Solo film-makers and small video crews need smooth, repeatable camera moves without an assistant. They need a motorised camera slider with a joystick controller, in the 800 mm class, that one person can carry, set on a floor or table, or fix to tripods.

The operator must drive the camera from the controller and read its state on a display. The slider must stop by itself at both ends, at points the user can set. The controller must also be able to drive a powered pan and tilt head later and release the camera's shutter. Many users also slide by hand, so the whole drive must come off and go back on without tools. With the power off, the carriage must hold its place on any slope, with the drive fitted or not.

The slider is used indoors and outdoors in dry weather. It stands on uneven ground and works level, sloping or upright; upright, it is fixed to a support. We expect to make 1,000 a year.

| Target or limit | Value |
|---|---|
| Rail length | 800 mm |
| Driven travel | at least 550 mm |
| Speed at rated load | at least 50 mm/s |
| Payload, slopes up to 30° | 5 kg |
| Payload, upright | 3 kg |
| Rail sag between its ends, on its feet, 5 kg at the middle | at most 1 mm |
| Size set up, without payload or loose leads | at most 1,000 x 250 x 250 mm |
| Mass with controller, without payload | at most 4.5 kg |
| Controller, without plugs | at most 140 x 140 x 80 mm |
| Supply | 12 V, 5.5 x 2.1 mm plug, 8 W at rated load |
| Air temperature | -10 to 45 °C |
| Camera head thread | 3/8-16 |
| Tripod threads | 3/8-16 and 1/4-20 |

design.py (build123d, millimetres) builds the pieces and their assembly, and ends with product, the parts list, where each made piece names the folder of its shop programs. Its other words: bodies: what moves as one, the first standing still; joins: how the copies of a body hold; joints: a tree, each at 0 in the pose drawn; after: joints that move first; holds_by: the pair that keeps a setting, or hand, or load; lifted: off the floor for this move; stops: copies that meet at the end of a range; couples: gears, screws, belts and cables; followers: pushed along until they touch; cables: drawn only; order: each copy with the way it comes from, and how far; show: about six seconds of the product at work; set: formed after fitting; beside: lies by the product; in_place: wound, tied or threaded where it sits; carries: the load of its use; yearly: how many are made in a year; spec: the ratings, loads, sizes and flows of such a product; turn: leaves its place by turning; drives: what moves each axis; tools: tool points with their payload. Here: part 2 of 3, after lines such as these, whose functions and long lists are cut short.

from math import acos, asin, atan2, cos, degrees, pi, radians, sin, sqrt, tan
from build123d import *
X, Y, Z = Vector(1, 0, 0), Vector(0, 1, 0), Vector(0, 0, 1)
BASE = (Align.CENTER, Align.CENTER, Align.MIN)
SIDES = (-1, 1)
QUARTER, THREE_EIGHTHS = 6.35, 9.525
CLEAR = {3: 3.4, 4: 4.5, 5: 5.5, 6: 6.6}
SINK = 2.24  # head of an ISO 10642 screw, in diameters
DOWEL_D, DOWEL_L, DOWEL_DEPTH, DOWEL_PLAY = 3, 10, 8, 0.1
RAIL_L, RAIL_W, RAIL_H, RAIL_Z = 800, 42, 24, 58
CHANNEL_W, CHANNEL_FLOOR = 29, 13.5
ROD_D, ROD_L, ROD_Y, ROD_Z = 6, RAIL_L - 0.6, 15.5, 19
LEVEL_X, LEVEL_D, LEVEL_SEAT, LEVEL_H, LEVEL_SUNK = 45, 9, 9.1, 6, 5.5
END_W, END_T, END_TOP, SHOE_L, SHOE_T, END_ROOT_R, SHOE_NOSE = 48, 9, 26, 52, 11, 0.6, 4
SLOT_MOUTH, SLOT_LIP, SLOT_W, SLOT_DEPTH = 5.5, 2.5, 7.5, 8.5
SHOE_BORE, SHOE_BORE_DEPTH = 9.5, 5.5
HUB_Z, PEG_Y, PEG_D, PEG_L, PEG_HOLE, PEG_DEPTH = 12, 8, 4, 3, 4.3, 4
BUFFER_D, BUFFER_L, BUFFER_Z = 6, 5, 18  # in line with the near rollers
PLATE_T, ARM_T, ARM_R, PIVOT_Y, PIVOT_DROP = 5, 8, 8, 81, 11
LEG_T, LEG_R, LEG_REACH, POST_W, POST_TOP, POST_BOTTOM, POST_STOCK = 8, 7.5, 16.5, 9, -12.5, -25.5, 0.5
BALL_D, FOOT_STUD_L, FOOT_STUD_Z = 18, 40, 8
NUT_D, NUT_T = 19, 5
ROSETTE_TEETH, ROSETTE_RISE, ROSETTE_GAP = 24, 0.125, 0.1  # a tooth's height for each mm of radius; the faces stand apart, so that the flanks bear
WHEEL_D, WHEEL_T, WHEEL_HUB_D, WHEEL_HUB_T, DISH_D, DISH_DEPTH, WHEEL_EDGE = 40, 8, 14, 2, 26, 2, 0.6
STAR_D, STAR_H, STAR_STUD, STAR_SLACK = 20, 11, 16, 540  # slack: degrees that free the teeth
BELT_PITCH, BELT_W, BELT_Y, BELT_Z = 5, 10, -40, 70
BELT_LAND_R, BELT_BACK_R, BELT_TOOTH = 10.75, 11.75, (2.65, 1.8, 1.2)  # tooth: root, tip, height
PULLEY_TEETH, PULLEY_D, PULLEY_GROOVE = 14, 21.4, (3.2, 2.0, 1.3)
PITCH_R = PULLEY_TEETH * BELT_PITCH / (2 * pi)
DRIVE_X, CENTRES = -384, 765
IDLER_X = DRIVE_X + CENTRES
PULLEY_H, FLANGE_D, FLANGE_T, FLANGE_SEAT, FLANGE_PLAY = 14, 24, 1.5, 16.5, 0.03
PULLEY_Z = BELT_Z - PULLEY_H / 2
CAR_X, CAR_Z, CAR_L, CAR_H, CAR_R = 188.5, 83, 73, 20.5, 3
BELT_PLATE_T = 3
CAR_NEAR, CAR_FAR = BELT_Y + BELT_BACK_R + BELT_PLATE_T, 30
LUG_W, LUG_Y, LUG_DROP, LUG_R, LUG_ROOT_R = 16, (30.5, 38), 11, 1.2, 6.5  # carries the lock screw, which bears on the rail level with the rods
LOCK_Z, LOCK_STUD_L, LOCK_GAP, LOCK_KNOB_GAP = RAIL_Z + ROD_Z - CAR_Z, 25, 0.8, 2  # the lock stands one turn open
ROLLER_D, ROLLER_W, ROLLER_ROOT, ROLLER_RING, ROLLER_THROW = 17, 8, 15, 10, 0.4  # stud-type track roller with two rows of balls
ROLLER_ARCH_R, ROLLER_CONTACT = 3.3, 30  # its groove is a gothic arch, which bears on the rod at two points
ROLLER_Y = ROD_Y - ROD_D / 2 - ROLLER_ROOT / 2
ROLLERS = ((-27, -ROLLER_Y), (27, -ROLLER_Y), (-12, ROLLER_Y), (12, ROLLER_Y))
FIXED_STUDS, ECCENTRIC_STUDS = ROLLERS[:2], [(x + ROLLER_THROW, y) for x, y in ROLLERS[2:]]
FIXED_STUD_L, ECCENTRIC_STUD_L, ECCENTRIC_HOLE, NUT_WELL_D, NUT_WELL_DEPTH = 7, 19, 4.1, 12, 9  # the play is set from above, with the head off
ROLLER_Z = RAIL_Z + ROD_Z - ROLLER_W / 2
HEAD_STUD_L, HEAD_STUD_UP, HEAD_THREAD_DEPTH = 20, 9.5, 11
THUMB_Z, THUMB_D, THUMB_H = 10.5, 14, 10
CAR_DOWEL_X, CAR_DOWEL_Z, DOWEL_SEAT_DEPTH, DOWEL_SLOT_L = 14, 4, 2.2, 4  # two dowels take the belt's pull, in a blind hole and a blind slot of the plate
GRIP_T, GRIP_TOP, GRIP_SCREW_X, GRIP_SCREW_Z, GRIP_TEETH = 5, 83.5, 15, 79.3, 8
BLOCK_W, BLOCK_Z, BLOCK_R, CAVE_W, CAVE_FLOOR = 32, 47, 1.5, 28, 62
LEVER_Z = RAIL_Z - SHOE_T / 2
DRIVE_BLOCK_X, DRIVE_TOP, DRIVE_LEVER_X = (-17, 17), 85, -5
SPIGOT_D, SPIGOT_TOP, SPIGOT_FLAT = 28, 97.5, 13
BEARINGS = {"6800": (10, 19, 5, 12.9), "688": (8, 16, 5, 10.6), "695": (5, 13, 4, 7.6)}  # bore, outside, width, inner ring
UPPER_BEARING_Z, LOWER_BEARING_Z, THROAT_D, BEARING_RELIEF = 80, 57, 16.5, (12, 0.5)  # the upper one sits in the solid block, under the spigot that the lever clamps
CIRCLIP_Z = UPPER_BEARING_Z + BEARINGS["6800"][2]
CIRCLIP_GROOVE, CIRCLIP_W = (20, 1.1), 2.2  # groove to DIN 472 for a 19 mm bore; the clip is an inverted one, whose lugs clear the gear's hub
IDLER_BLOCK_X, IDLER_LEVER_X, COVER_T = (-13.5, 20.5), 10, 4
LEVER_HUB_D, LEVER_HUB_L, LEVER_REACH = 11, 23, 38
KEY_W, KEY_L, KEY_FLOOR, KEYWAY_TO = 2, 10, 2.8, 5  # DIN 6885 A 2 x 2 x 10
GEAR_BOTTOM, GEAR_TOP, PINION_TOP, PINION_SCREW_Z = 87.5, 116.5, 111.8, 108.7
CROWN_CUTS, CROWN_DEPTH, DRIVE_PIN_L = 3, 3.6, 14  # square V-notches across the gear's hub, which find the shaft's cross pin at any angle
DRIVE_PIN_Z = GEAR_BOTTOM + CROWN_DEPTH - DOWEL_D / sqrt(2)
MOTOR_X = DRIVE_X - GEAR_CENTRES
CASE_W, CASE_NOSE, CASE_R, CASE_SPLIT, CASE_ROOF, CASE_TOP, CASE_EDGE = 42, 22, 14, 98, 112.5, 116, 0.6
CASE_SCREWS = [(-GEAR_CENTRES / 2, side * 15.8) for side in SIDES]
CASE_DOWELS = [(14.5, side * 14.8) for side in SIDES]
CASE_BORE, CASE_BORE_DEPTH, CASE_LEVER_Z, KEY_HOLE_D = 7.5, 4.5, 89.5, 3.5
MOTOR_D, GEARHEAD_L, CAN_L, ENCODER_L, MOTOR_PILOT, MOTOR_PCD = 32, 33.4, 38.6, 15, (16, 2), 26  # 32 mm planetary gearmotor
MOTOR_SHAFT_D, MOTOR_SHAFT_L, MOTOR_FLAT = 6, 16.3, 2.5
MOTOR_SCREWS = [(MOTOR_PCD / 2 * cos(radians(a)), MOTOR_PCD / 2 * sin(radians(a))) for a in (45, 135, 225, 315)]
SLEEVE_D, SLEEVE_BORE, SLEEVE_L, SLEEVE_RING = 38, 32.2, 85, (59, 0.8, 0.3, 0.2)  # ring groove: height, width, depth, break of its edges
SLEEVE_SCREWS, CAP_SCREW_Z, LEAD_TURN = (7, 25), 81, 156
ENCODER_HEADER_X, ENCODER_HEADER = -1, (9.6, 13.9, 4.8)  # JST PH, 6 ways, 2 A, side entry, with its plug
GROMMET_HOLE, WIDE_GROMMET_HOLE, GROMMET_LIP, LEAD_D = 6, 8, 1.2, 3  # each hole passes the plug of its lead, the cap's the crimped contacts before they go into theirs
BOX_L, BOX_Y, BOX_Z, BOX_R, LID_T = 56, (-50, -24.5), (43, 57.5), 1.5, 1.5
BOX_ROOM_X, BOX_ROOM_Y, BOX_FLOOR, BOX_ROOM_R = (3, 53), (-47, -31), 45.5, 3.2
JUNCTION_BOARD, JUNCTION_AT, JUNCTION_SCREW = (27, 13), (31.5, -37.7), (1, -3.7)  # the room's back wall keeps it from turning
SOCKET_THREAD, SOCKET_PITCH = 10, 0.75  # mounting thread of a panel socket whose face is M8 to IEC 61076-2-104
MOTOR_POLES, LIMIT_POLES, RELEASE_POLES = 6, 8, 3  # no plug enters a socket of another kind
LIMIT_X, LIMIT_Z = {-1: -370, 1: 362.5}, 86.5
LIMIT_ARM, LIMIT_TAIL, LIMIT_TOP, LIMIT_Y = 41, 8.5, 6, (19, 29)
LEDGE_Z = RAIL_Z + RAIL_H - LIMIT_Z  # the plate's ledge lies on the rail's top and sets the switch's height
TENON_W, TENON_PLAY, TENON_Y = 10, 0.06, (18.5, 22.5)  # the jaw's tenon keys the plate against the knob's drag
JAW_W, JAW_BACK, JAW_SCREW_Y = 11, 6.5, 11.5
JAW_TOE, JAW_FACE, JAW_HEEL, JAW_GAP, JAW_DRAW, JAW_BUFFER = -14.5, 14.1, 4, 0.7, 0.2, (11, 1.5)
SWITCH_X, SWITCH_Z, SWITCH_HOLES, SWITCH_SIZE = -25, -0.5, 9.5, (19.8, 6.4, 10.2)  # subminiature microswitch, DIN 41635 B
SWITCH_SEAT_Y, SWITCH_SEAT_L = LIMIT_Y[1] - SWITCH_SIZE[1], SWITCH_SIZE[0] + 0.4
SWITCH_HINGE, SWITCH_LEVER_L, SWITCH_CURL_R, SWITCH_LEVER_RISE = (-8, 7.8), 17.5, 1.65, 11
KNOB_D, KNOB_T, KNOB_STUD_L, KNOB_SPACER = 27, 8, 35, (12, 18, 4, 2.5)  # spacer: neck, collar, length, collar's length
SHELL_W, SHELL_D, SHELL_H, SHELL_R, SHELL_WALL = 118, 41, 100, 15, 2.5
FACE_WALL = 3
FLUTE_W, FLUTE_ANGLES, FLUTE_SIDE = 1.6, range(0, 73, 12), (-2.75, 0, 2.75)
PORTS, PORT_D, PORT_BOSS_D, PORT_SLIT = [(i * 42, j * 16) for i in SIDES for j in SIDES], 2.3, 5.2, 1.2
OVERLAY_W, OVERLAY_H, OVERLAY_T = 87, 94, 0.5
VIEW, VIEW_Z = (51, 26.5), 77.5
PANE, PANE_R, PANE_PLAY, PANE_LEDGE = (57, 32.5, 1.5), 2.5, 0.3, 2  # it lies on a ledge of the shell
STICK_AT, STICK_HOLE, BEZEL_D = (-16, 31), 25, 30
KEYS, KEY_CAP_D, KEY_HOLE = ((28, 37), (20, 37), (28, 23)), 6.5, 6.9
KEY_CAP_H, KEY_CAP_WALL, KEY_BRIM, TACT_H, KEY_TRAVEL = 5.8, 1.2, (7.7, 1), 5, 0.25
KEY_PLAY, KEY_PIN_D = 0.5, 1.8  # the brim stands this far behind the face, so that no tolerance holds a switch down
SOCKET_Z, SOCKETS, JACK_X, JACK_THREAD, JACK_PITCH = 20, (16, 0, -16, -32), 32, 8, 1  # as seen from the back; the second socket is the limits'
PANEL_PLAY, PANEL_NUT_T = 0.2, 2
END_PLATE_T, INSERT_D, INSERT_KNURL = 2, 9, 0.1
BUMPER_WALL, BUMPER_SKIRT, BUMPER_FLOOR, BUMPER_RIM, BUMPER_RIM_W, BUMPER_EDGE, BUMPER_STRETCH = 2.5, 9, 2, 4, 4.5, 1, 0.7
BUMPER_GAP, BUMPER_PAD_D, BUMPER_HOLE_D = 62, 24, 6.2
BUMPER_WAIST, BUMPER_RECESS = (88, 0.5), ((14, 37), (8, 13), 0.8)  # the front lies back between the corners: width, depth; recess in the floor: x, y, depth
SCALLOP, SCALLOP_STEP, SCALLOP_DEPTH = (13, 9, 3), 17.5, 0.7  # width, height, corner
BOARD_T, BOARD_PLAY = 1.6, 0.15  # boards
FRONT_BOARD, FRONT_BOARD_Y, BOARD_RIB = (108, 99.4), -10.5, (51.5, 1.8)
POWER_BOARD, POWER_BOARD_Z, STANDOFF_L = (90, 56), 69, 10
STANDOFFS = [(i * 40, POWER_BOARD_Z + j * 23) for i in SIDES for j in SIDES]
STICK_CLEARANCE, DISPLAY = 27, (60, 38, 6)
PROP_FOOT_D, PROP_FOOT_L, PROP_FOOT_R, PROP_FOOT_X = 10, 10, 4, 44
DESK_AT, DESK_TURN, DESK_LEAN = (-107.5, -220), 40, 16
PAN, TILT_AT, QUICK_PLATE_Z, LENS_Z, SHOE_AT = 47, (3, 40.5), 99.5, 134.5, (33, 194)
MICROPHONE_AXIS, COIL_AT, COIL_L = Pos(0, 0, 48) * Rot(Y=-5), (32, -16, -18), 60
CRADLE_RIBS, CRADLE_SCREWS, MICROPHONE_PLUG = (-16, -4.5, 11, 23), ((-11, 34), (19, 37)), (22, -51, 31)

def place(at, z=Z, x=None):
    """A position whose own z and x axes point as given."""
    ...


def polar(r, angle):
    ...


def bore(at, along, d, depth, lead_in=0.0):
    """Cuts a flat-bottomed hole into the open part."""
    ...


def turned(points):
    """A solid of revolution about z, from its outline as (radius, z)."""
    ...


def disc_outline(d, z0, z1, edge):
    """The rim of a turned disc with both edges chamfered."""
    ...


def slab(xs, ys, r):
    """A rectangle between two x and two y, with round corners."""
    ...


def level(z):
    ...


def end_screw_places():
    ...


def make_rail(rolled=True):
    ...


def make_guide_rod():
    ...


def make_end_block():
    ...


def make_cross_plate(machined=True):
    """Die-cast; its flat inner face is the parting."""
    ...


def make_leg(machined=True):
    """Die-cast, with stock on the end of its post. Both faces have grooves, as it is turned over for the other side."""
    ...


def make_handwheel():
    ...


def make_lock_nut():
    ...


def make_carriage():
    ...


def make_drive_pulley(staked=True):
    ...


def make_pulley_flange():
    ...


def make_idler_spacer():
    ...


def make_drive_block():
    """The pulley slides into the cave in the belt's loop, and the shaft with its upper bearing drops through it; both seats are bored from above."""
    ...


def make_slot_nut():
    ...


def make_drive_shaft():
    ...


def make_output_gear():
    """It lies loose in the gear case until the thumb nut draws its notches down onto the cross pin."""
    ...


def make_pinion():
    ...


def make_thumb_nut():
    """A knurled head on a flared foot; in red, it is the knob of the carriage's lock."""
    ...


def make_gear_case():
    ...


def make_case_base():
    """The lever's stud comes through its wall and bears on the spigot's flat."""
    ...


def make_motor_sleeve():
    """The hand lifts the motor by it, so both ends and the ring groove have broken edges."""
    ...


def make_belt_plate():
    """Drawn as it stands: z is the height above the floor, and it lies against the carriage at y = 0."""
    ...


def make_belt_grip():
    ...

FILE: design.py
def jaw_section():
    """Seen from +x, with y from the rail's middle. Its V hooks the rod; the knob draws it and the plate onto the rail's wall, and the heel keeps it from tipping."""
    rod, under, apex = RAIL_Z + ROD_Z - LIMIT_Z, LEDGE_Z + 0.3, ROD_Y - ROD_D / sqrt(2)
    flank, face, heel = JAW_FACE - apex, TENON_Y[1] - JAW_GAP, TENON_Y[1] - JAW_DRAW
    with BuildSketch() as section:
        Polygon((JAW_BACK, JAW_TOE), (JAW_FACE, JAW_TOE), (JAW_FACE, rod - flank), (apex, rod), (JAW_FACE, rod + flank), (JAW_FACE, under), (face, under), (face, JAW_HEEL - JAW_GAP),
                (heel, JAW_HEEL), (heel, LIMIT_TOP), (JAW_BACK + 1, LIMIT_TOP), (JAW_BACK, LIMIT_TOP - 1), align=None)
    return section.sketch


def make_limit_jaw():
    with BuildPart() as jaw:
        extrude(Plane.YZ * jaw_section(), JAW_W / 2, both=True)
        with BuildSketch(Plane.XZ.offset(-TENON_Y[0])):
            Rectangle(2 * JAW_W, 3 * LIMIT_TOP)
            Rectangle(TENON_W - TENON_PLAY, 3 * LIMIT_TOP, mode=Mode.SUBTRACT)
        extrude(amount=TENON_Y[0] - TENON_Y[1], mode=Mode.SUBTRACT)
        bore((0, JAW_BACK, 0), Y, 5, TENON_Y[1] - JAW_BACK)
        bore((0, JAW_SCREW_Y, LIMIT_TOP), -Z, 3, LIMIT_TOP)
    return jaw.part


def make_limit_knob():
    return turned([(2.5, 0), *disc_outline(KNOB_D, 0, KNOB_T, WHEEL_EDGE), (2.5, KNOB_T)])


def knob_spacer_outline():
    neck, collar, length, collar_l = KNOB_SPACER
    return [(CLEAR[5] / 2, 0), (neck / 2, 0), (neck / 2, length - collar_l), (collar / 2, length - collar_l), (collar / 2, length), (CLEAR[5] / 2, length)]


def make_knob_spacer():
    return turned(knob_spacer_outline())


# The controller

def shell_outline(grow=0.0):
    return slab((-SHELL_W / 2 - grow, SHELL_W / 2 + grow), (-SHELL_D / 2 - grow, SHELL_D / 2 + grow), SHELL_R + grow)


def round_the_ends(r, angles, sides):
    """Places on the shell's two ends, facing outward: on each corner at these angles, and on the flats between."""
    cx, cy = SHELL_W / 2 - SHELL_R, SHELL_D / 2 - SHELL_R
    half = [Location((cx + polar(r, a)[0], j * (cy + polar(r, a)[1])), j * a) for j in SIDES for a in angles] + [Location((cx + r, y)) for y in sides]
    return half + [Rot(Z=180) * spot for spot in half]


def shell_section():
    rib_x, rib_t = BOARD_RIB
    slot_y, slot_w = FRONT_BOARD_Y + BOARD_T / 2, BOARD_T + 2 * BOARD_PLAY
    with BuildSketch() as section:
        add(shell_outline())
        add(shell_outline(-SHELL_WALL), mode=Mode.SUBTRACT)
        with Locations((0, (FACE_WALL - SHELL_D) / 2)):
            Rectangle(2 * PORTS[-1][0], FACE_WALL)
        for side in SIDES:
            with Locations((side * (rib_x + 3), slot_y)):
                Rectangle(6, slot_w + 2 * rib_t)
        with Locations((0, slot_y)):
            Rectangle(FRONT_BOARD[0] + 4 * BOARD_PLAY, slot_w, mode=Mode.SUBTRACT)
        add(shell_outline(), mode=Mode.INTERSECT)
        with Locations(*PORTS):
            Circle(PORT_BOSS_D / 2)
            Circle(PORT_D / 2, mode=Mode.SUBTRACT)
        with Locations(*[(x, y - (PORT_BOSS_D / 2 if y > 0 else -PORT_BOSS_D / 2)) for x, y in PORTS]):
            Rectangle(PORT_SLIT, PORT_BOSS_D, mode=Mode.SUBTRACT)
        with Locations(*round_the_ends(SHELL_R, FLUTE_ANGLES, FLUTE_SIDE)):
            Circle(FLUTE_W / 2, mode=Mode.SUBTRACT)
        with Locations((0, -SHELL_D / 2)):
            Rectangle(OVERLAY_W + 0.6, 2 * OVERLAY_T, mode=Mode.SUBTRACT)
    return section.sketch


def pane_outline(grow):
    with BuildSketch() as outline:
        with Locations((0, VIEW_Z)):
            RectangleRounded(PANE[0] + 2 * grow, PANE[1] + 2 * grow, PANE_R + PANE_PLAY)
    return outline.sketch


def make_controller_shell():
    front, back = -SHELL_D / 2, SHELL_D / 2
    with BuildPart() as shell:
        extrude(shell_section(), SHELL_H)
        with BuildSketch(Plane.XZ.offset(-front)):
            add(pane_outline(-PANE_LEDGE))
            with Locations(STICK_AT):
                Circle(STICK_HOLE / 2)
            with Locations(*KEYS):
                Circle(KEY_HOLE / 2)
        extrude(amount=-FACE_WALL, mode=Mode.SUBTRACT)
        extrude(Plane.XZ.offset(-front) * pane_outline(PANE_PLAY), -OVERLAY_T - PANE[2], mode=Mode.SUBTRACT)
        for x in SOCKETS:
            bore((-x, back, SOCKET_Z), -Y, SOCKET_THREAD + PANEL_PLAY, SHELL_WALL)
        bore((-JACK_X, back, SOCKET_Z), -Y, JACK_THREAD + PANEL_PLAY, SHELL_WALL)
    return shell.part


def make_end_plate():
    with BuildPart() as plate:
        extrude(shell_outline(), END_PLATE_T)
        Hole(INSERT_D / 2)
        with Locations(*PORTS):
            Hole(1.6)
    return plate.part


def make_bumper():
    """A rubber cup that is stretched over the shell's end, drawn as moulded; z = 0 lies on the end plate."""
    (wide, tall, corner), (waist_w, waist), (recess_x, recess_y, recess) = SCALLOP, BUMPER_WAIST, BUMPER_RECESS
    with BuildPart() as bumper:
        extrude(level(-BUMPER_SKIRT) * shell_outline(BUMPER_WALL), BUMPER_SKIRT + BUMPER_RIM)
        fillet(bumper.edges().group_by(Axis.Z)[-1], BUMPER_EDGE)
        extrude(level(-BUMPER_SKIRT) * shell_outline(-BUMPER_STRETCH), BUMPER_SKIRT, mode=Mode.SUBTRACT)
        with BuildSketch(level(BUMPER_FLOOR)):
            add(shell_outline(BUMPER_WALL - BUMPER_RIM_W))
            with Locations((0, SHELL_D / 2)):
                Rectangle(BUMPER_GAP, SHELL_D / 2)
            Circle(BUMPER_PAD_D / 2, mode=Mode.SUBTRACT)
            Rectangle(BUMPER_PAD_D - 6, SHELL_D, align=(Align.CENTER, Align.MIN), mode=Mode.SUBTRACT)
        extrude(amount=BUMPER_RIM, mode=Mode.SUBTRACT)
        extrude(level(BUMPER_FLOOR) * slab((-recess_x[1], -recess_x[0]), recess_y, 2), -recess, mode=Mode.SUBTRACT)
        with Locations((0, -SHELL_D / 2 - BUMPER_WALL)):
            Box(waist_w, 2 * waist, 3 * BUMPER_SKIRT, mode=Mode.SUBTRACT)
        flats = [Location((k * SCALLOP_STEP, side * (SHELL_D / 2 + BUMPER_WALL) + waist * (side < 0)), side * 90) for k in range(-2, 3) for side in SIDES if side < 0 or abs(k) < 2]
        for spot in flats + round_the_ends(SHELL_R + BUMPER_WALL, (48,), (0,)):
            depth = SCALLOP_DEPTH if spot in flats else 2 * SCALLOP_DEPTH
            scallop = Plane.YZ.offset(-depth) * slab((-wide / 2, wide / 2), (BUMPER_RIM - tall, BUMPER_RIM + tall), corner)
            extrude(spot * scallop, 2 * depth, mode=Mode.SUBTRACT)
        Hole(INSERT_D / 2 - 0.1)
        with Locations(*PORTS):
            Hole(BUMPER_HOLE_D / 2)
    return bumper.part


def make_overlay():
    """Adhesive-backed film; x and y are the face's x and z."""
    with BuildPart() as overlay:
        with BuildSketch():
            with Locations((0, SHELL_H / 2)):
                RectangleRounded(OVERLAY_W, OVERLAY_H, 1)
            with Locations((0, VIEW_Z)):
                RectangleRounded(*VIEW, 1, mode=Mode.SUBTRACT)
            with Locations(STICK_AT):
                Circle(STICK_HOLE / 2 + 0.7, mode=Mode.SUBTRACT)
            with Locations((Vector(KEYS[0]) + Vector(KEYS[1])) / 2):
                SlotCenterToCenter(KEYS[0][0] - KEYS[1][0], KEY_HOLE, mode=Mode.SUBTRACT)
            with Locations(KEYS[2]):
                Circle(KEY_HOLE / 2, mode=Mode.SUBTRACT)
        extrude(amount=OVERLAY_T)
    return overlay.part


def make_window():
    with BuildPart() as pane:
        with BuildSketch():
            RectangleRounded(*PANE[:2], PANE_R)
        extrude(amount=PANE[2])
    return pane.part


def key_stem():
    """How far a key's pin stands out behind its brim to reach the switch."""
    return FRONT_BOARD_Y - TACT_H - (FACE_WALL - SHELL_D / 2 + KEY_PLAY + KEY_BRIM[1])


def make_key():
    """A hollow cap; its brim keeps it behind the face, and its middle pin bears on the switch."""
    r, (brim_d, brim_t), slope = KEY_CAP_D / 2, KEY_BRIM, tan(radians(1.5))
    room, inner = KEY_CAP_H - KEY_CAP_WALL, KEY_CAP_D / 2 - KEY_CAP_WALL + 0.1
    with BuildPart() as key:
        with BuildSketch(Plane.XZ) as outline:
            Polygon((0, -key_stem()), (KEY_PIN_D / 2, -key_stem()), (KEY_PIN_D / 2 + 0.1, room), (inner - room * slope, room), (inner, 0), (brim_d / 2, 0), (brim_d / 2 - brim_t * slope, brim_t),
                    (r, brim_t), (r - (KEY_CAP_H - brim_t) * slope, KEY_CAP_H), (0, KEY_CAP_H), align=None)
            fillet([v for v in outline.vertices() if v.X > 0 and v.Y > brim_t + 1], 0.5)
            fillet([v for v in outline.vertices() if abs(v.X - r) + abs(v.Y - brim_t) < 0.01], 0.15)
        revolve(axis=Axis.Z)
    return key.part


def make_front_board():
    """Its upper side faces the controller's back, so its x is the face's -x."""
    with BuildPart() as board:
        with BuildSketch():
            with Locations((0, SHELL_H / 2)):
                Rectangle(*FRONT_BOARD)
            with Locations((-STICK_AT[0], STICK_AT[1])):
                Circle(STICK_CLEARANCE / 2, mode=Mode.SUBTRACT)
            with Locations(*STANDOFFS):
                Circle(1.6, mode=Mode.SUBTRACT)
        extrude(amount=BOARD_T)
    return board.part


def make_power_board():
    with BuildPart() as board:
        with BuildSketch():
            with Locations((0, POWER_BOARD_Z)):
                Rectangle(*POWER_BOARD)
            with Locations(*STANDOFFS):
                Circle(1.6, mode=Mode.SUBTRACT)
        extrude(amount=BOARD_T)
    return board.part


# Bought parts

def hex_socket(top, across, depth):
    with BuildSketch(level(top)) as socket:
        RegularPolygon(across / 2, 6, major_radius=False)
    extrude(socket.sketch, -depth, mode=Mode.SUBTRACT)


def shank(m, length, top=0.0):
    return [(0, -length), (0.38 * m, -length), (m / 2, 0.12 * m - length), (m / 2, top)]


def make_screw(standard, m, length):
    with BuildPart() as screw:
        if standard == "ISO4762":
            head = {2: 3.8, 4: 7, 5: 8.5}[m] / 2
            add(turned([*shank(m, length), (head, 0), (head, 0.9 * m), (0.9 * head, m), (0, m)]))
            hex_socket(m, {2: 1.5, 4: 3, 5: 4}[m], 0.55 * m)
        elif standard == "ISO10642":
            add(turned([*shank(m, length, -0.62 * m), (SINK * m / 2, 0), (0, 0)]))
            hex_socket(0, {3: 2, 4: 2.5}[m], 0.44 * m)
        elif standard == "ISO7380":
            add(turned([*shank(m, length), (0.95 * m, 0), (0.95 * m, 0.08 * m), (0.86 * m, 0.22 * m), (0.45 * m, 0.55 * m), (0, 0.55 * m)]))
            hex_socket(0.55 * m, 2, 0.35 * m)
        elif standard == "TAPPING":
            add(turned([(0, -length), (0.3, -length), (m / 2, 0.8 * m - length), (m / 2, 0), (2.75, 0), (2.75, 1.4), (1.8, 2.4), (0, 2.4)]))
            with Locations(Location((0, 0, 2.4)), Location((0, 0, 2.4), 90)):
                Box(3, 0.6, 2.4, mode=Mode.SUBTRACT)
        else:
            add(turned([*shank(m, length), (0, 0)]))
            hex_socket(0, m / 2, 0.5 * m)
    return screw.part


def make_dowel(d, length):
    return turned([(0, 0), *disc_outline(d, 0, length, d / 10), (0, length)])


def make_ring(inside, outside, height):
    return turned([(inside / 2, 0), (outside / 2, 0), (outside / 2, height), (inside / 2, height)])


def make_bearing(name):
    """Its inner and its outer ring."""
    inside, outside, width, ring = BEARINGS[name]
    return make_ring(inside, ring, width), turned([(ring / 2 + 0.1, 0), *disc_outline(outside, 0, width, 0.3), (ring / 2 + 0.1, width)])


def make_circlip():
    with BuildPart() as clip:
        with BuildSketch():
            Circle(CIRCLIP_GROOVE[0] / 2)
            Circle(CIRCLIP_GROOVE[0] / 2 - CIRCLIP_W, mode=Mode.SUBTRACT)
            Rectangle(12, 4, align=(Align.MIN, Align.CENTER), mode=Mode.SUBTRACT)
        extrude(amount=1)
    return clip.part


def make_parallel_key():
    with BuildPart() as key:
        with BuildSketch(Plane.YZ):
            SlotOverall(KEY_L, KEY_W, rotation=90)
        extrude(amount=KEY_W)
    return key.part


def make_roller():
    out, up = polar(ROLLER_ARCH_R - ROD_D / 2, ROLLER_CONTACT)
    with BuildPart() as roller:
        add(turned([(ROLLER_RING / 2 + 0.1, 0), *disc_outline(ROLLER_D, 0, ROLLER_W, 0.3), (ROLLER_RING / 2 + 0.1, ROLLER_W)]))
        with BuildSketch(Plane.XZ):
            for side, mode in zip(SIDES, (Mode.ADD, Mode.INTERSECT)):
                with Locations((ROLLER_ROOT / 2 + ROD_D / 2 + out, ROLLER_W / 2 + side * up)):
                    Circle(ROLLER_ARCH_R, mode=mode)
        revolve(axis=Axis.Z, mode=Mode.SUBTRACT)
    return roller.part


def make_roller_hub(throw, stud):
    """The roller's inner ring with its M4 stud, which has a key socket in its end; z = 0 lies on the carriage."""
    with BuildPart() as hub:
        Cylinder(ROLLER_RING / 2, CAR_Z - ROLLER_Z, align=(Align.CENTER, Align.CENTER, Align.MAX))
        with Locations((throw, 0, stud)):
            add(make_screw("ISO4026", 4, stud + 1))
        hex_socket(ROLLER_Z - CAR_Z + 3, 3, 3)
    return hub.part


def make_roller_nut():
    with BuildPart() as nut:
        with BuildSketch():
            RegularPolygon(3.5, 6, major_radius=False)
        extrude(amount=3.2)
        Cylinder(3.4, 5, align=BASE)
        Hole(2)
    return nut.part


def make_level():
    return turned([(0, 0), (LEVEL_D / 2, 0), (LEVEL_D / 2, LEVEL_H - 0.6), (LEVEL_D / 2 - 1, LEVEL_H), (0, LEVEL_H)])


def make_rubber_stud(d, length, tip_r):
    """A self-adhesive buffer with a round tip."""
    with BuildPart() as stud:
        Cone(d / 2, tip_r, length - tip_r, align=BASE)
        with Locations((0, 0, length - tip_r)):
            Sphere(tip_r)
    return stud.part


def make_ball_foot():
    with BuildPart() as ball:
        with Locations((0, 0, BALL_D / 2)):
            Sphere(BALL_D / 2)
        bore((0, 0, FOOT_STUD_Z), Z, 5, BALL_D)
    return ball.part


def make_star_knob():
    with BuildPart() as knob:
        with BuildSketch(level(4.5)) as star:
            Circle(STAR_D / 2)
            with PolarLocations(STAR_D / 2 + 1.5, 6):
                Circle(3.4, mode=Mode.SUBTRACT)
            fillet(star.vertices(), 1.2)
        extrude(amount=STAR_H - 4.5)
        chamfer(knob.edges().group_by(Axis.Z)[-1], 0.7)
        add(turned([*shank(5, STAR_STUD), (5.5, 0), (5.5, 4.5), (0, 4.5)]))
    return knob.part


def make_thumb_screw():
    with BuildPart() as screw:
        add(turned([*shank(4, 10), (4.5, 0), (4.5, 3), *disc_outline(THUMB_D, 3, THUMB_H, 0.8), (0, THUMB_H)]))
        with Locations((0, 0, 3)), PolarLocations(THUMB_D / 2 + 0.1, 24):
            Cylinder(0.5, THUMB_H, align=BASE, mode=Mode.SUBTRACT)
    return screw.part


def make_lever(stud):
    """Ratchet clamping lever, M5; its handle points along +x."""
    r, top = LEVER_HUB_D / 2, LEVER_HUB_L
    with BuildPart() as lever:
        add(turned([*shank(5, stud), (r - 0.5, 0), (r - 0.5, 11), (r + 0.5, 11), (r + 0.8, top - 1), (r - 0.2, top), (3.6, top), (3.6, top - 1.5), (3, top - 1.5), (2.6, top), (0, top)]))
        hex_socket(top, 2.5, 2)
        for x, z, wide, high in ((4, top - 5.5, 8.5, 9), (LEVER_REACH - 8, top + 4.5, 6.5, 4.5), (LEVER_REACH - 7, top + 4.2, 6.8, 6), (LEVER_REACH, top + 6.5, 6.5, 5.5)):
            with BuildSketch(Plane.YZ.offset(x)):
                with Locations((0, z)):
                    RectangleRounded(wide, high, 1.8)
        loft(ruled=True)
    return lever.part


def belt_point(s, r):
    """The point at radius r, s along the pitch line from the far side of the drive pulley; x from that pulley's axis."""
    turn = pi * PITCH_R
    s = (s + turn / 2) % (2 * CENTRES + 2 * turn)
    back, s = divmod(s, CENTRES + turn)
    x, y = (-r * sin(s / PITCH_R), -r * cos(s / PITCH_R)) if s < turn else (s - turn, r)
    return (CENTRES - x, -y) if back else (x, y)


def make_belt():
    # Endless, so the grip's eight teeth carry the thrust alone and none of the pretension
    root, tip, height = BELT_TOOTH
    flanks = ((-root / 2, BELT_LAND_R), (-tip / 2, BELT_LAND_R - height), (tip / 2, BELT_LAND_R - height), (root / 2, BELT_LAND_R))
    with BuildPart() as belt:
        with BuildSketch():
            with Locations((CENTRES / 2, 0)):
                SlotCenterToCenter(CENTRES, 2 * BELT_BACK_R)
            teeth = [belt_point((k + 0.5) * BELT_PITCH + ds, r) for k in range(2 * CENTRES // BELT_PITCH + PULLEY_TEETH) for ds, r in flanks]
            Polygon(*teeth[::-1], align=None, mode=Mode.SUBTRACT)
        extrude(amount=BELT_W / 2, both=True)
    return belt.part


def make_gearmotor():
    """Gearhead, motor and encoder, standing on the mounting face."""
    can, encoder = GEARHEAD_L + CAN_L, GEARHEAD_L + CAN_L + ENCODER_L
    pilot_r, pilot_l, r = MOTOR_PILOT[0] / 2, MOTOR_PILOT[1], MOTOR_D / 2
    with BuildPart() as motor:
        add(turned([(MOTOR_SHAFT_D / 2 + 0.02, -pilot_l), (pilot_r, -pilot_l), (pilot_r, 0), (r, 0), (r, GEARHEAD_L), (r - 0.6, GEARHEAD_L), (r - 0.6, can),
                    (r - 3, can), (r - 3, encoder), (0, encoder), (0, 8), (MOTOR_SHAFT_D / 2 + 0.02, 8)]))
        for x, y in MOTOR_SCREWS:
            bore((x, y, 0), Z, 3, 6)
        with Locations(Rot(Z=LEAD_TURN) * Pos(ENCODER_HEADER_X, 0, encoder)):
            Box(*ENCODER_HEADER, align=(Align.MAX, Align.CENTER, Align.MIN))
    return motor.part


def make_motor_shaft():
    with BuildPart() as shaft:
        add(turned([(0, -MOTOR_SHAFT_L), *disc_outline(MOTOR_SHAFT_D - 0.02, -MOTOR_SHAFT_L, 7.9, 0.3), (0, 7.9)]))
        with Locations((0, MOTOR_FLAT, -MOTOR_SHAFT_L)):
            Box(MOTOR_SHAFT_D, 1, 12, align=(Align.CENTER, Align.MIN, Align.MIN), mode=Mode.SUBTRACT)
    return shaft.part


def make_grommet(hole, wall):
    """Moulded on its lead; its outer lip stands on z = 0."""
    r, lip, lead = hole / 2, hole / 2 + GROMMET_LIP, LEAD_D / 2
    return turned([(lead, -wall - 1), (r + 0.7, -wall - 1), (r + 0.7, -wall), (r, -wall), (r, 0), (lip, 0), (lip - 0.5, GROMMET_LIP), (lead, GROMMET_LIP)])


def contacts(poles):
    """Of an M8 connector: a ring, and from five poles on one in its middle."""
    ring = poles - (poles > 4)
    return [polar(1.7, 360 * k / ring) for k in range(ring)] + [(0, 0)] * (poles > 4)


def socket_body(poles, outside):
    with BuildPart() as socket:
        add(turned([(0, -9), (3.5, -9), *outside, (4, 3), (4, -3), (2.6, -3), (2.6, 2), (0, 2)]))
        for x, y in contacts(poles):
            bore((x, y, 2), -Z, 0.8, 4)
    return socket.part


def make_socket(poles):
    """M8 panel socket for rear mounting, which comes with its lead and plug; z = 0 lies on the shell's back."""
    with BuildPart() as socket:
        add(socket_body(poles, [(3.5, -SHELL_WALL - 1), (SOCKET_THREAD / 2, -SHELL_WALL - 1), (SOCKET_THREAD / 2, 3)]))
        add(Pos(Z=-SHELL_WALL - PANEL_NUT_T) * make_panel_nut(SOCKET_THREAD, 8))
    return socket.part


def make_release_socket():
    """M8 panel socket for front mounting; the plug of its lead passes the tapped hole."""
    return socket_body(RELEASE_POLES, [(3.5, -5), (SOCKET_THREAD / 2, -5), (SOCKET_THREAD / 2, 0), (6.5, 0), (6.5, 2), (5.5, 3)])


def make_panel_nut(m, hole=None):
    with BuildPart() as nut:
        with BuildSketch():
            RegularPolygon(m / 2 + 1, 6, major_radius=False, rotation=30)
            Circle((hole or m) / 2, mode=Mode.SUBTRACT)
        extrude(amount=PANEL_NUT_T)
    return nut.part


def make_plug(poles):
    """Its coupling nut is drawn as one with it"""
    with BuildPart() as plug:
        add(turned([(0, 3), (2.8, 3), (2.8, -2.5), (4, -2.5), (4, 3), (5, 3), (5, 11), (4.5, 11), (4.5, 22), (3, 24), (2.6, 31), (0, 31)]))
        with Locations(*[(x, y, -1) for x, y in contacts(poles)]):
            Cylinder(0.3, 4, align=BASE)
    return plug.part


def make_jack():
    """For rear mounting, like the sockets."""
    r, flange = JACK_THREAD / 2, -SHELL_WALL - PANEL_NUT_T
    return turned([(0, -13), (3.25, -13), (3.25, -9), (r, -9), (r, flange), (r + 1.5, flange), (r + 1.5, -SHELL_WALL), (r, -SHELL_WALL), (r, 3), (2.75, 3), (2.75, -6.5), (0, -6.5)])


def make_power_plug():
    return turned([(0, -6), (2.75, -6), (2.75, 3), (4.8, 3), (4.8, 20), (3, 22), (2.4, 30), (0, 30)])


def make_adapter():
    with BuildPart() as adapter:
        Box(72, 42, 28, align=BASE)
        fillet(adapter.edges(), 3)
    return adapter.part


def make_switch():
    """Microswitch, about the middle of its two holes; its two-core lead is potted in its base."""
    length, width, height = SWITCH_SIZE
    with BuildPart() as switch:
        with Locations((0, 0, -2.9)):
            Box(length, width, height, align=BASE)
        with Locations((0, 0, -6.2)):
            Box(length - 1, width - 1, 3.3, align=BASE)
        for side in SIDES:
            bore((side * SWITCH_HOLES / 2, -width / 2, 0), Y, 2.35, width)
            with Locations((SWITCH_HINGE[0], side * 2.6, height - 2.9)):
                Box(3, 1.2, 1.5, align=BASE)
        bore((SWITCH_HINGE[0], -width / 2, SWITCH_HINGE[1]), Y, 0.9, width)
    return switch.part


def make_switch_lever():
    with BuildPart() as lever:
        with BuildSketch(Plane.XZ):
            Rectangle(SWITCH_LEVER_L, 0.3, align=(Align.MIN, Align.CENTER))
            with Locations((SWITCH_LEVER_L, 0)):
                Circle(SWITCH_CURL_R)
                Circle(SWITCH_CURL_R - 0.3, mode=Mode.SUBTRACT)
            split(bisect_by=Plane.XZ.offset(0.15), keep=Keep.BOTTOM)
        extrude(amount=1.8, both=True)
        Cylinder(0.42, SWITCH_SIZE[1], rotation=(90, 0, 0))
    return lever.part


def make_tact_switch():
    with BuildPart() as switch:
        Box(6, 6, 3.5, align=BASE)
        bore((0, 0, 3.5), -Z, 3.55, 1.5 + KEY_TRAVEL)
    return switch.part


def make_tact_plunger():
    return turned([(0, 2), (1.75, 2), (1.75, TACT_H), (0, TACT_H)])


def make_display():
    with BuildPart() as display:
        Box(*DISPLAY[:2], DISPLAY[2] - 2, align=BASE)
        Box(PANE[0] + 1, PANE[1] + 1, DISPLAY[2], align=BASE)
    return display.part


def make_joystick():
    """Drop-in thumb joystick: the domed bezel stands on z = 0, and its catches lie behind the face."""
    r, wall = STICK_HOLE / 2, FACE_WALL
    with BuildPart() as joystick:
        with BuildSketch(Plane.XZ):
            with BuildLine():
                Polyline((BEZEL_D / 2, 0), (r, 0), (r, -wall), (r + 0.5, -wall), (r - 0.5, -wall - 3), (r - 0.5, -17), (0, -17), (0, -3))
                RadiusArc((0, -3), (10.1, 4.5), -10.55)
                Line((10.1, 4.5), (11, 4.5))
                RadiusArc((11, 4.5), (BEZEL_D / 2, 0), 5.5)
            make_face()
        revolve(axis=Axis.Z)
    return joystick.part

def make_stick():
    """About its pivot."""
    with BuildPart() as stick:
        with BuildSketch(Plane.XZ):
            with BuildLine():
                ThreePointArc((0, -9), (9, 0), (4, sqrt(65)))
                Polyline((4, sqrt(65)), (4, 10), (8.7, 11), (9, 12.5))
                RadiusArc((9, 12.5), (0, 15), -18)
                Line((0, 15), (0, -9))
            make_face()
        revolve(axis=Axis.Z)
    return stick.part


def make_insert():
    r, top = (INSERT_D + INSERT_KNURL) / 2, END_PLATE_T + BUMPER_RIM
    return turned([(QUARTER / 2, -1), (6, -1), (6, 0), (r, 0), (r, top), (QUARTER / 2, top)])


def make_standoff():
    with BuildPart() as standoff:
        with BuildSketch():
            RegularPolygon(2.75, 6, major_radius=False)
            Circle(1.5, mode=Mode.SUBTRACT)
        extrude(amount=STANDOFF_L)
    return standoff.part


# The payload

def make_head_base():
    return turned([(THREE_EIGHTHS / 2, 0), (27, 0), (29, 2), (29, 9), (12, 9), (12, 16), (0, 16), (0, HEAD_THREAD_DEPTH), (THREE_EIGHTHS / 2, HEAD_THREAD_DEPTH)])


def make_head_body():
    with BuildPart() as body:
        add(turned([(12.05, 9.05), (30.5, 9.05), (30.5, 13), (24, 14), (23.5, 30), (0, 30), (0, 16.05), (12.05, 16.05)]))
        with Locations((TILT_AT[0], 0, TILT_AT[1])):
            Cylinder(23, 47, rotation=(90, 0, 0))
            Cylinder(8, 60, rotation=(90, 0, 0))
        with Locations(place((20, 0, 16), X)):
            Cylinder(5, 18, align=BASE)
        with Locations((42, 0, 16)):
            Cylinder(13, 14, rotation=(0, 90, 0))
    return body.part


def make_head_bridge():
    x, z = TILT_AT
    with BuildPart() as bridge:
        with BuildSketch(Plane.XZ.offset(24)) as cheek:
            with BuildLine():
                ThreePointArc((x - 26, z), (x - 10, z - 24), (x + 18, z - 18.5))
                Spline((x + 18, z - 18.5), (44, 39), (64, 62))
                Polyline((64, 62), (68, 82), (-40, 82))
                Spline((-40, 82), (-27, 62), (x - 26, z))
            make_face()
        extrude(amount=7)
        with BuildSketch(Plane.XZ.offset(31)):
            with BuildLine():
                ThreePointArc((x - 10, z + 21), (x - 21, z - 9), (x + 16, z - 16))
                Spline((x + 16, z - 16), (42, 40), (62, 63))
                Line((62, 63), (66, 80))
                Spline((66, 80), (30, 76), (x - 10, z + 21))
            make_face()
        extrude(amount=4)
        with Locations(place((x, -35, z), -Y)):
            Cone(20, 19, 2.5, align=BASE)
        with Locations(place((54, -30, 67), -Y)):
            Cylinder(11.5, 6.5, align=BASE)
            with PolarLocations(8.5, 18):
                Box(4.5, 1.2, 7.3, align=BASE)
        bore((54, -38, 67), Y, 6, 8)
        bore((x, -24, z), -Y, 16.1, 6.1)
        mirror(about=Plane.XZ)
        with BuildSketch(Plane.XZ):
            Polygon((-41, 81), (68.5, 81), (69, 89), (64, 95), (-52, 95), (-52, 92), align=None)
        extrude(amount=34, both=True)
        with Locations((7, 0, 95)):
            Box(110, 50, QUICK_PLATE_Z - 95, align=BASE)
        with Locations((-25, 0, QUICK_PLATE_Z)):
            Box(36, 8, 4, mode=Mode.SUBTRACT)
        with Locations(place((-18, -31, 83), -Y)):
            Cylinder(7.5, 8, align=BASE)
        with Locations(place((-18, -39, 83), -Y, Vector(1, 0, 3))):
            Box(14, 1, 2, mode=Mode.SUBTRACT)
        with BuildSketch(Plane.XZ.offset(37.5)):
            SlotCenterPoint((x, z), (x + 10, z - 7), 11)
        extrude(amount=7, taper=12)
        with Locations(*[(x + 12 + 2 * k, -37.5, z - 3 - k) for k in range(3)]):  # grip ribs of the tilt brake
            Box(1, 1.6, 5, rotation=(0, -30, 0))
        with Locations((25, 0, QUICK_PLATE_Z)):
            Cylinder(QUARTER / 2, 4.5, align=BASE)
    return bridge.part


def make_camera():
    """Single-lens reflex body; the lens points along -x, and z = 0 is its underside."""
    axis = LENS_Z - QUICK_PLATE_Z
    with BuildPart() as camera:
        for y, front, back, top in ((-47, 4, 47, 64), (-43, -1, 52, 73), (-30, -2, 53, 80), (45, -2, 53, 80), (72, -1, 50, 73), (77, 4, 45, 64)):
            with BuildSketch(Plane.XZ.offset(-y)):
                add(slab((front, back), (0, top), 11))
        loft(ruled=True)
        for z, front, back, half in ((60, -8, 51, 34), (80, -22, 50, 27), (89, -20, 47, 20), (SHOE_AT[1] - QUICK_PLATE_Z - 1, 8, 45, 13)):
            with BuildSketch(level(z)):
                add(slab((front, back), (-half, half), 9))
        loft(ruled=True)
        with BuildSketch(level(80)):
            add(slab((-28, 0), (-17, 17), 6))
        extrude(amount=8.5, taper=8)
        with BuildSketch(level(2)):
            add(slab((-24, 20), (42, 74), 14))
        extrude(amount=55)
        with Locations(place((6, 0, axis + 0.5), -X)):
            Cone(35, 33.5, 11, align=BASE)
        with Locations((SHOE_AT[0], 0, SHOE_AT[1] - QUICK_PLATE_Z - 2)):
            Box(21, 21, 5, align=BASE)
        with Locations((SHOE_AT[0] + 6, 0, SHOE_AT[1] - QUICK_PLATE_Z)):  # accessory shoe, ISO 518
            Box(30, 18.6, 2.05, align=BASE, mode=Mode.SUBTRACT)
            Box(30, 12.5, 3, align=BASE, mode=Mode.SUBTRACT)
        extrude(Plane.YZ.offset(48) * slab((-19, 19), (62, 86), 6), 11)  # eyepiece
        extrude(Plane.YZ.offset(48) * slab((-38, 32), (5, 58), 4), 7)  # screen
        for xs, zs in (((12, 24), (14, 42)), ((28, 42), (14, 46))):  # port covers
            extrude(Plane.XZ.offset(44) * slab(xs, zs, 3), 4)
        extrude(Plane.XZ.offset(41) * slab((17, 34), (64, 69), 2), 7)  # strap lug
        with Locations((24, 44, 76)):
            Cylinder(10, 10, align=BASE)  # mode dial
        with Locations(place((3, -38, axis), -X)):
            Cylinder(6, 10, align=BASE)  # lens release
        with Locations(*[place((1, -31, z), Vector(-1, -0.7, 0)) for z in (22, 65)]):
            Cylinder(3, 6.5, align=BASE)  # preview and flash buttons
        with BuildSketch(Plane.YZ.offset(-12)):  # seam of the flash, along both sides and up behind it
            with Locations(*[(side * 28, 81.5) for side in SIDES]):
                Rectangle(6, 0.6)
        extrude(amount=45, mode=Mode.SUBTRACT)
        with BuildSketch(Plane.YZ.offset(32.4)):
            Polygon((25, 81.5), (19.2, 88.7), (13, 92.5), (31, 92.5), (31, 81.5), align=None)
            mirror(about=Plane.YZ)
        extrude(amount=0.6, mode=Mode.SUBTRACT)
        with Locations(place(MICROPHONE_PLUG, -Z)):  # the microphone's angled plug
            Cone(2, 3.2, 10, align=BASE)
            with Locations((0, 0, 10)):
                Cylinder(3.6, 12, align=BASE)
        bore((-5, 0, axis), -X, 70, 30)
        add(place((-4.9, 0, axis), -X, Z) * make_lens())
        bore((25, 0, 0), Z, QUARTER, 6)
    return camera.part


def make_lens():
    with BuildPart() as lens:
        add(turned([(0, 0), (31.5, 0), (33, 3), (33, 18), (34, 19), (34, 22), (33.5, 22), (34.25, 24), (34.25, 47), (32.5, 48), (32.5, 55), (29, 55), (29, 58),
                    (31, 59), (31, 67), (28, 67), (27, 62), (20, 61), (0, 64)]))
        with Locations((0, 0, 35.5)), PolarLocations(34.25, 30):
            Box(1.6, 2.2, 17, mode=Mode.SUBTRACT)
        with Locations((11, 29.5, 10)):
            Box(12, 7, 11, rotation=(0, 0, -20))
    return lens.part


def make_microphone_foot():
    with BuildPart() as foot:
        Box(18, 18.2, 2, align=BASE)
        Cylinder(5, 18, align=BASE)
        with Locations((-1.5, 0, 17.5)):
            Box(27, 23, 3.5, align=BASE)  # clamp plate on the cradle's spine
        with Locations((-1.5, 0, 21)), GridLocations(6.5, 0, 3, 1):
            Hole(1.5, 0.8)
        with Locations((0, 0, 3)):
            Cylinder(13.5, 6, align=BASE)
    return foot.part


def make_microphone_cradle():
    """The red suspension: a spine, a saddle under the microphone, and an arm each side at both ends."""
    with BuildPart() as cradle:
        with BuildSketch(Plane.XZ):
            Polygon((-46, 6), (-22, 14), (-5, 16), (10, 16), (38, 14), (38, 18), (10, 20), (-22, 18.5), (-46, 10), align=None)
        extrude(amount=11, both=True)
        with BuildSketch(Plane.XZ):
            Polygon((-42, 16), (-32, 26), (-13, 26), (30, 28), (38, 20), (40, 23), (28, 35), (28, 48), (-16, 44), (-18, 30), (-34, 29), (-44, 19), align=None)
        extrude(amount=9, both=True)
        with Locations(*[(x, 0, 32) for x in CRADLE_RIBS]):
            Box(1.2, 21, 12, rotation=(0, 6, 0))
        with Locations((5.5, 0, 44)):
            Box(15, 22, 9)  # clip
        for root, crown, hub in (((-44, 7.5), (-57, 49), (-42.5, 18)), ((37, 15.5), (46, 57), (38.5, 22))):
            up = Vector(crown[0] - root[0], 0, crown[1] - root[1])
            with BuildSketch(Plane(origin=(root[0], 0, root[1]), x_dir=Y, z_dir=Y.cross(up))):
                with BuildLine():
                    Polyline((29, up.length), (31, 10), (22, -1), (-22, -1), (-31, 10), (-29, up.length), (-25.5, up.length), (-27.5, 11), (-20, 2.5), (-5, 2.5), (-5, 12),
                             (5, 12), (5, 2.5), (20, 2.5), (27.5, 11), (25.5, up.length), close=True)
                make_face()
            extrude(amount=2.2, both=True)
        add(MICROPHONE_AXIS * make_microphone(), mode=Mode.SUBTRACT)
        add(make_microphone_foot(), mode=Mode.SUBTRACT)
    return cradle.part


def make_microphone():
    """About its axis, which runs along x."""
    with BuildPart() as microphone:
        with Locations(place((-46, 0, 0), X)):
            Cylinder(11, 12, align=BASE)
        for x, half, low, high in ((-38, 11, -11, 9), (-32, 14, -11, 8), (-20, 14, -4, 8), (30, 14, -3, 8), (39, 12, -3, 6)):
            with BuildSketch(Plane.YZ.offset(x)):
                add(slab((-half, half), (low, high), 4))
        loft(ruled=True)
        with Locations(place((-38, 0, 7), Vector(1, 0, 0.04))):  # ridge, with the seam of the battery's cover
            add(turned([(0, 0), (6.5, 0), (8, 3), (8, 11.5), (7.4, 11.8), (8, 12.1), (8, 64), (6.5, 66), (0, 66)]))
        with Locations(place((-20, -13.8, 0.5), X)):
            Cylinder(1.2, 50, align=BASE)  # lead, along the side
        with Locations((-29, 0, -10)):
            Box(18, 20, 12)
        with Locations(*[MICROPHONE_AXIS.inverse() * Pos(x, 0, z) for x, z in CRADLE_SCREWS]):  # lugs in the cradle, and their screws
            Box(4, 6, 14, align=BASE)
            Cylinder(2.8, 20.4, rotation=(90, 0, 0))
            with Locations((0, -10.2), (0, 10.2)):
                Box(3.2, 1.2, 0.7, mode=Mode.SUBTRACT)
                Box(0.7, 1.2, 3.2, mode=Mode.SUBTRACT)
        with Locations(MICROPHONE_AXIS.inverse() * Pos(*COIL_AT)):
            Cylinder(4.5, COIL_L + 9, align=BASE)
            with Locations(*[(0, 0, 1.5 + 3 * k) for k in range(COIL_L // 3)]):
                Torus(4.6, 1.4)
    return microphone.part


def make_windshield():
    with BuildPart() as foam:
        with BuildSketch(Plane.XZ) as outline:
            Polygon((0, 0), (22.5, 0), (23, 35), (17.5, 153), (0, 153), align=None)
            fillet([v for v in outline.vertices() if v.X > 1 and v.Y != 35], 9)
        revolve(axis=Axis.Z)
    return foam.part


# Where things stand

ENDS = [Rot(Z=90 - side * 90) * Pos(RAIL_L / 2, 0, RAIL_Z) for side in SIDES]  # motor end, idler end
CROSS_PLATES = [end * place((END_T, 0, HUB_Z), X, Y) for end in ENDS]
PIVOTS = [plate * Pos(side * PIVOT_Y, -PIVOT_DROP, ARM_T + ROSETTE_GAP) for plate in CROSS_PLATES for side in SIDES]
LEGS = [pivot * (Pos() if k % 2 else Pos(Z=LEG_T) * Rot(Y=180)) for k, pivot in enumerate(PIVOTS)]
FEET = [Pos(*tuple((leg * Pos(LEG_REACH, 0, LEG_T / 2)).position)[:2]) for leg in LEGS]
CARRIAGE = Pos(CAR_X, 0, CAR_Z)
LOCK = CARRIAGE * place((0, RAIL_W / 2 + LOCK_GAP, LOCK_Z), Y)
DRIVE, IDLER, MOTOR = Pos(DRIVE_X, BELT_Y), Pos(IDLER_X, BELT_Y), Pos(MOTOR_X, BELT_Y, CASE_TOP)
SLEEVE = MOTOR * Rot(Z=LEAD_TURN)
CAP = SLEEVE * Pos(Z=SLEEVE_L)
BOX = Pos(DRIVE_X + DRIVE_BLOCK_X[1])
JUNCTION = BOX * Pos(*JUNCTION_AT, BOX_FLOOR)
LIMITS = [Pos(LIMIT_X[side], 0, LIMIT_Z) for side in SIDES]
SWITCHES = [Pos(LIMIT_X[side] + side * SWITCH_X, SWITCH_SEAT_Y + SWITCH_SIZE[1] / 2, LIMIT_Z + SWITCH_Z) * Rot(Z=90 - side * 90) for side in SIDES]
SWITCH_LEVERS = [switch * Pos(SWITCH_HINGE[0], 0, SWITCH_HINGE[1]) * Rot(Y=-SWITCH_LEVER_RISE) for switch in SWITCHES]
HEAD = Pos(CAR_X, 0, CAR_Z + CAR_H)
PANNED = HEAD * Rot(Z=PAN)
MICROPHONE = PANNED * Pos(SHOE_AT[0], 0, SHOE_AT[1])

# The controller leans back on the rear edge of its lower bumper, with two rubber feet under its front and two on its back.
HEEL = (SHELL_D / 2 + BUMPER_WALL - BUMPER_EDGE, BUMPER_EDGE - END_PLATE_T - BUMPER_RIM)
DESK = Pos(*DESK_AT, BUMPER_EDGE) * Rot(Z=DESK_TURN) * Rot(X=-DESK_LEAN) * Pos(0, -HEEL[0], -HEEL[1])
PROP_FOOT_Z = -END_PLATE_T - BUMPER_FLOOR
PROP_FOOT_Y = HEEL[0] - ((HEEL[1] - PROP_FOOT_Z + PROP_FOOT_L - PROP_FOOT_R) * cos(radians(DESK_LEAN)) + PROP_FOOT_R - BUMPER_EDGE) / sin(radians(DESK_LEAN))
BACK_FOOT_Z = HEEL[1] + (PROP_FOOT_R - BUMPER_EDGE + (BUMPER_EDGE + PROP_FOOT_L - PROP_FOOT_R) * sin(radians(DESK_LEAN))) / cos(radians(DESK_LEAN))
SHELL_ENDS = [DESK * Rot(Y=180), DESK * Pos(Z=SHELL_H)]
ADAPTER = Pos(-262, -188) * Rot(Z=-15)  # drawn without its mains lead


def facing_front(x, y, z):
    return DESK * place((x, y, z), -Y, X)


def facing_back(x, y, z):
    return DESK * place((x, y, z), Y, -X)


def lever_at(x, y, z, angle):
    return place((x, y, z), -Y, Vector(polar(1, angle)[0], 0, polar(1, angle)[1]))


STICK_PIVOT = facing_front(STICK_AT[0], -SHELL_D / 2 - 0.5, STICK_AT[1])

if __name__ == "__main__":
    rod, end_block, cross_plate, leg, handwheel, lock_nut = make_guide_rod(), make_end_block(), make_cross_plate(), make_leg(), make_handwheel(), make_lock_nut()
    buffer, ball_foot, star_knob, dowel = make_rubber_stud(BUFFER_D, BUFFER_L, 2.2), make_ball_foot(), make_star_knob(), make_dowel(DOWEL_D, DOWEL_L)
    end_screw, wheel_stud, foot_stud = make_screw("ISO4762", 5, 16), make_screw("ISO4026", 6, 20), make_screw("ISO4026", 5, FOOT_STUD_L)
    roller, roller_hub, eccentric_hub = make_roller(), make_roller_hub(0, FIXED_STUD_L), make_roller_hub(ROLLER_THROW, ECCENTRIC_STUD_L)
    roller_washer, roller_nut, thumb_nut = make_ring(4.3, 9, 0.8), make_roller_nut(), make_thumb_nut()
    sunk_screw, cover_screw, button_screw = make_screw("ISO10642", 3, 8), make_screw("ISO10642", 3, 10), make_screw("ISO7380", 3, 6)
    case_screw, sleeve_screw, switch_screw = make_screw("ISO4762", 4, 16), make_screw("ISO4026", 3, 3), make_screw("ISO4762", 2, 10)
    upper_bearing, lower_bearing, idler_bearing = make_bearing("6800"), make_bearing("688"), make_bearing("695")
    flange, spacer, slot_nut, long_lever = make_pulley_flange(), make_idler_spacer(), make_slot_nut(), make_lever(40)
    limit_jaw, limit_knob, knob_spacer = make_limit_jaw(), make_limit_knob(), make_knob_spacer()
    knob_stud, switch, switch_lever = make_screw("ISO4026", 5, KNOB_STUD_L), make_switch(), make_switch_lever()
    socket, socket_nut, floor = make_socket(MOTOR_POLES), make_panel_nut(SOCKET_THREAD), BOX_FLOOR - BOX_Z[0]
    end_plate, bumper, insert, key, tact_switch = make_end_plate(), make_bumper(), make_insert(), make_key(), make_tact_switch()
    standoff, board_screw, shell_screw = make_standoff(), make_screw("ISO7380", 3, 6), make_screw("TAPPING", 2.9, 9.5)
    plunger, prop_foot = make_tact_plunger(), make_rubber_stud(PROP_FOOT_D, PROP_FOOT_L, PROP_FOOT_R)
    block_face, knob_y, key_y = BELT_Y - BLOCK_W / 2, LIMIT_Y[1] + KNOB_SPACER[2], FRONT_BOARD_Y - TACT_H - key_stem()
    idler_bearings = (PULLEY_Z, PULLEY_Z + PULLEY_H - BEARINGS["695"][2])
    assembly = Compound(children=[
        Pos(Z=RAIL_Z) * make_rail(),  # Rail-1
        *[place((0, side * ROD_Y, RAIL_Z + ROD_Z), X) * rod for side in SIDES],  # Guide rod
        Pos(LEVEL_X, 0, RAIL_Z + CHANNEL_FLOOR - LEVEL_SUNK) * make_level(),  # Bubble level-1
        *[end * end_block for end in ENDS],  # End block
        *[place((x, 0, RAIL_Z - SHOE_T + SHOE_BORE_DEPTH), -Z) * end_screw for x in end_screw_places()],  # End screw
        *[place((side * RAIL_L / 2, -ROLLER_Y, RAIL_Z + BUFFER_Z), X * -side) * buffer for side in SIDES],  # Buffer
        *[spot * cross_plate for spot in CROSS_PLATES],  # Cross plate
        *[spot * Pos(Z=PLATE_T) * handwheel for spot in CROSS_PLATES],  # Handwheel
        *[spot * Pos(Z=PLATE_T + WHEEL_T - 0.5) * wheel_stud for spot in CROSS_PLATES],  # Handwheel stud
        *[spot * leg for spot in LEGS],  # Leg
        *[spot * Pos(Z=LEG_T) * star_knob for spot in PIVOTS],  # Star knob
        *[spot * Pos(Z=FOOT_STUD_Z + FOOT_STUD_L) * foot_stud for spot in FEET],  # Foot stud
        *[spot * Pos(Z=RAIL_Z + HUB_Z - PIVOT_DROP + POST_BOTTOM - NUT_T) * lock_nut for spot in FEET],  # Lock nut
        *[spot * ball_foot for spot in FEET],  # Ball foot

        CARRIAGE * make_carriage(),  # Carriage-1
        *[Pos(CAR_X + x, y, ROLLER_Z) * roller for x, y in ROLLERS[:2]],  # Roller
        *[CARRIAGE * Pos(x, y) * roller_hub for x, y in ROLLERS[:2]],  # Roller hub
        *[Pos(CAR_X + x, y, ROLLER_Z) * roller for x, y in ROLLERS[2:]],  # Eccentric roller
        *[CARRIAGE * Pos(x, y) * eccentric_hub for x, y in ROLLERS[2:]],  # Eccentric hub
        *[HEAD * Pos(x, y, -NUT_WELL_DEPTH) * roller_washer for x, y in ECCENTRIC_STUDS],  # Roller washer
        *[HEAD * Pos(x, y, 0.8 - NUT_WELL_DEPTH) * roller_nut for x, y in ECCENTRIC_STUDS],  # Roller nut
        HEAD * Pos(Z=HEAD_STUD_UP) * make_screw("ISO4026", THREE_EIGHTHS, HEAD_STUD_L),  # Head stud-1
        LOCK * Pos(Z=LOCK_STUD_L) * make_screw("ISO4026", 5, LOCK_STUD_L),  # Lock stud-1
        CARRIAGE * place((0, LUG_Y[1] + LOCK_KNOB_GAP, LOCK_Z), Y) * thumb_nut,  # Lock knob-1
        *[CARRIAGE * place((side * CAR_DOWEL_X, CAR_NEAR + DOWEL_DEPTH - DOWEL_L, CAR_DOWEL_Z), Y) * dowel for side in SIDES],  # Dowel
        Pos(CAR_X, CAR_NEAR) * make_belt_plate(),  # Belt plate-1
        CARRIAGE * place((0, CAR_NEAR - BELT_PLATE_T, THUMB_Z), -Y) * make_thumb_screw(),  # Thumb screw-1
        Pos(CAR_X, CAR_NEAR - BELT_PLATE_T) * make_belt_grip(),  # Belt grip-1
        *[place((CAR_X + side * GRIP_SCREW_X, CAR_NEAR - BELT_PLATE_T - GRIP_T, GRIP_SCREW_Z), -Y) * sunk_screw for side in SIDES],  # Grip screw
        DRIVE * Pos(Z=BELT_Z) * make_belt(),  # Belt-1

        DRIVE * make_drive_block(),  # Drive block-1
        *[place((x, SLOT_LIP - END_W / 2, LEVER_Z), Y, X) * slot_nut for x in (DRIVE_X + DRIVE_LEVER_X, IDLER_X + IDLER_LEVER_X)],  # Slot nut
        lever_at(DRIVE_X + DRIVE_LEVER_X, block_face, LEVER_Z, 248) * long_lever,  # Block lever-1
        lever_at(IDLER_X + IDLER_LEVER_X, block_face, LEVER_Z, 140) * long_lever,  # Block lever-2
        DRIVE * Pos(Z=LOWER_BEARING_Z) * lower_bearing[0],  # Lower bearing inner-1
        DRIVE * Pos(Z=LOWER_BEARING_Z) * lower_bearing[1],  # Lower bearing outer-1
        DRIVE * Pos(Z=UPPER_BEARING_Z) * upper_bearing[0],  # Upper bearing inner-1
        DRIVE * Pos(Z=UPPER_BEARING_Z) * upper_bearing[1],  # Upper bearing outer-1
        DRIVE * Pos(Z=CIRCLIP_Z + 0.05) * make_circlip(),  # Circlip-1
        DRIVE * make_drive_shaft(),  # Drive shaft-1
        DRIVE * Pos(KEY_FLOOR, 0, BELT_Z) * make_parallel_key(),  # Parallel key-1
        DRIVE * place((-DRIVE_PIN_L / 2, 0, DRIVE_PIN_Z), X) * make_dowel(DOWEL_D, DRIVE_PIN_L),  # Cross pin-1
        DRIVE * Pos(Z=PULLEY_Z) * make_drive_pulley(),  # Drive pulley-1
        *[spot * place((0, 0, BELT_Z + side * (PULLEY_H / 2 - FLANGE_T)), Z * side) * flange for spot in (DRIVE, IDLER) for side in SIDES],  # Pulley flange
        DRIVE * make_output_gear(),  # Output gear-1
        DRIVE * Pos(Z=GEAR_TOP) * thumb_nut,  # Thumb nut-1

        DRIVE * make_case_base(),  # Case base-1
        DRIVE * make_gear_case(),  # Gear case-1
        *[DRIVE * Pos(x, y, CASE_SPLIT - 3) * dowel for x, y in CASE_DOWELS],  # Dowel
        *[DRIVE * place((x, y, DRIVE_TOP + CASE_BORE_DEPTH), -Z) * case_screw for x, y in CASE_SCREWS],  # Case screw
        lever_at(DRIVE_X, BELT_Y - SPIGOT_FLAT - 10, CASE_LEVER_Z, 137) * make_lever(10),  # Motor lever-1
        MOTOR * make_gearmotor(),  # Gearmotor-1
        MOTOR * make_motor_shaft(),  # Motor shaft-1
        *[MOTOR * place((x, y, CASE_ROOF - CASE_TOP), -Z) * sunk_screw for x, y in MOTOR_SCREWS],  # Motor screw
        Pos(MOTOR_X, BELT_Y) * make_pinion(),  # Pinion-1
        place((MOTOR_X, BELT_Y + MOTOR_FLAT + 4, PINION_SCREW_Z), Y) * make_screw("ISO4026", 4, 4),  # Set screw-1
        SLEEVE * make_motor_sleeve(),  # Motor sleeve-1
        *[SLEEVE * place((MOTOR_D / 2 + 3, 0, z), X) * sleeve_screw for z in SLEEVE_SCREWS],  # Sleeve screw
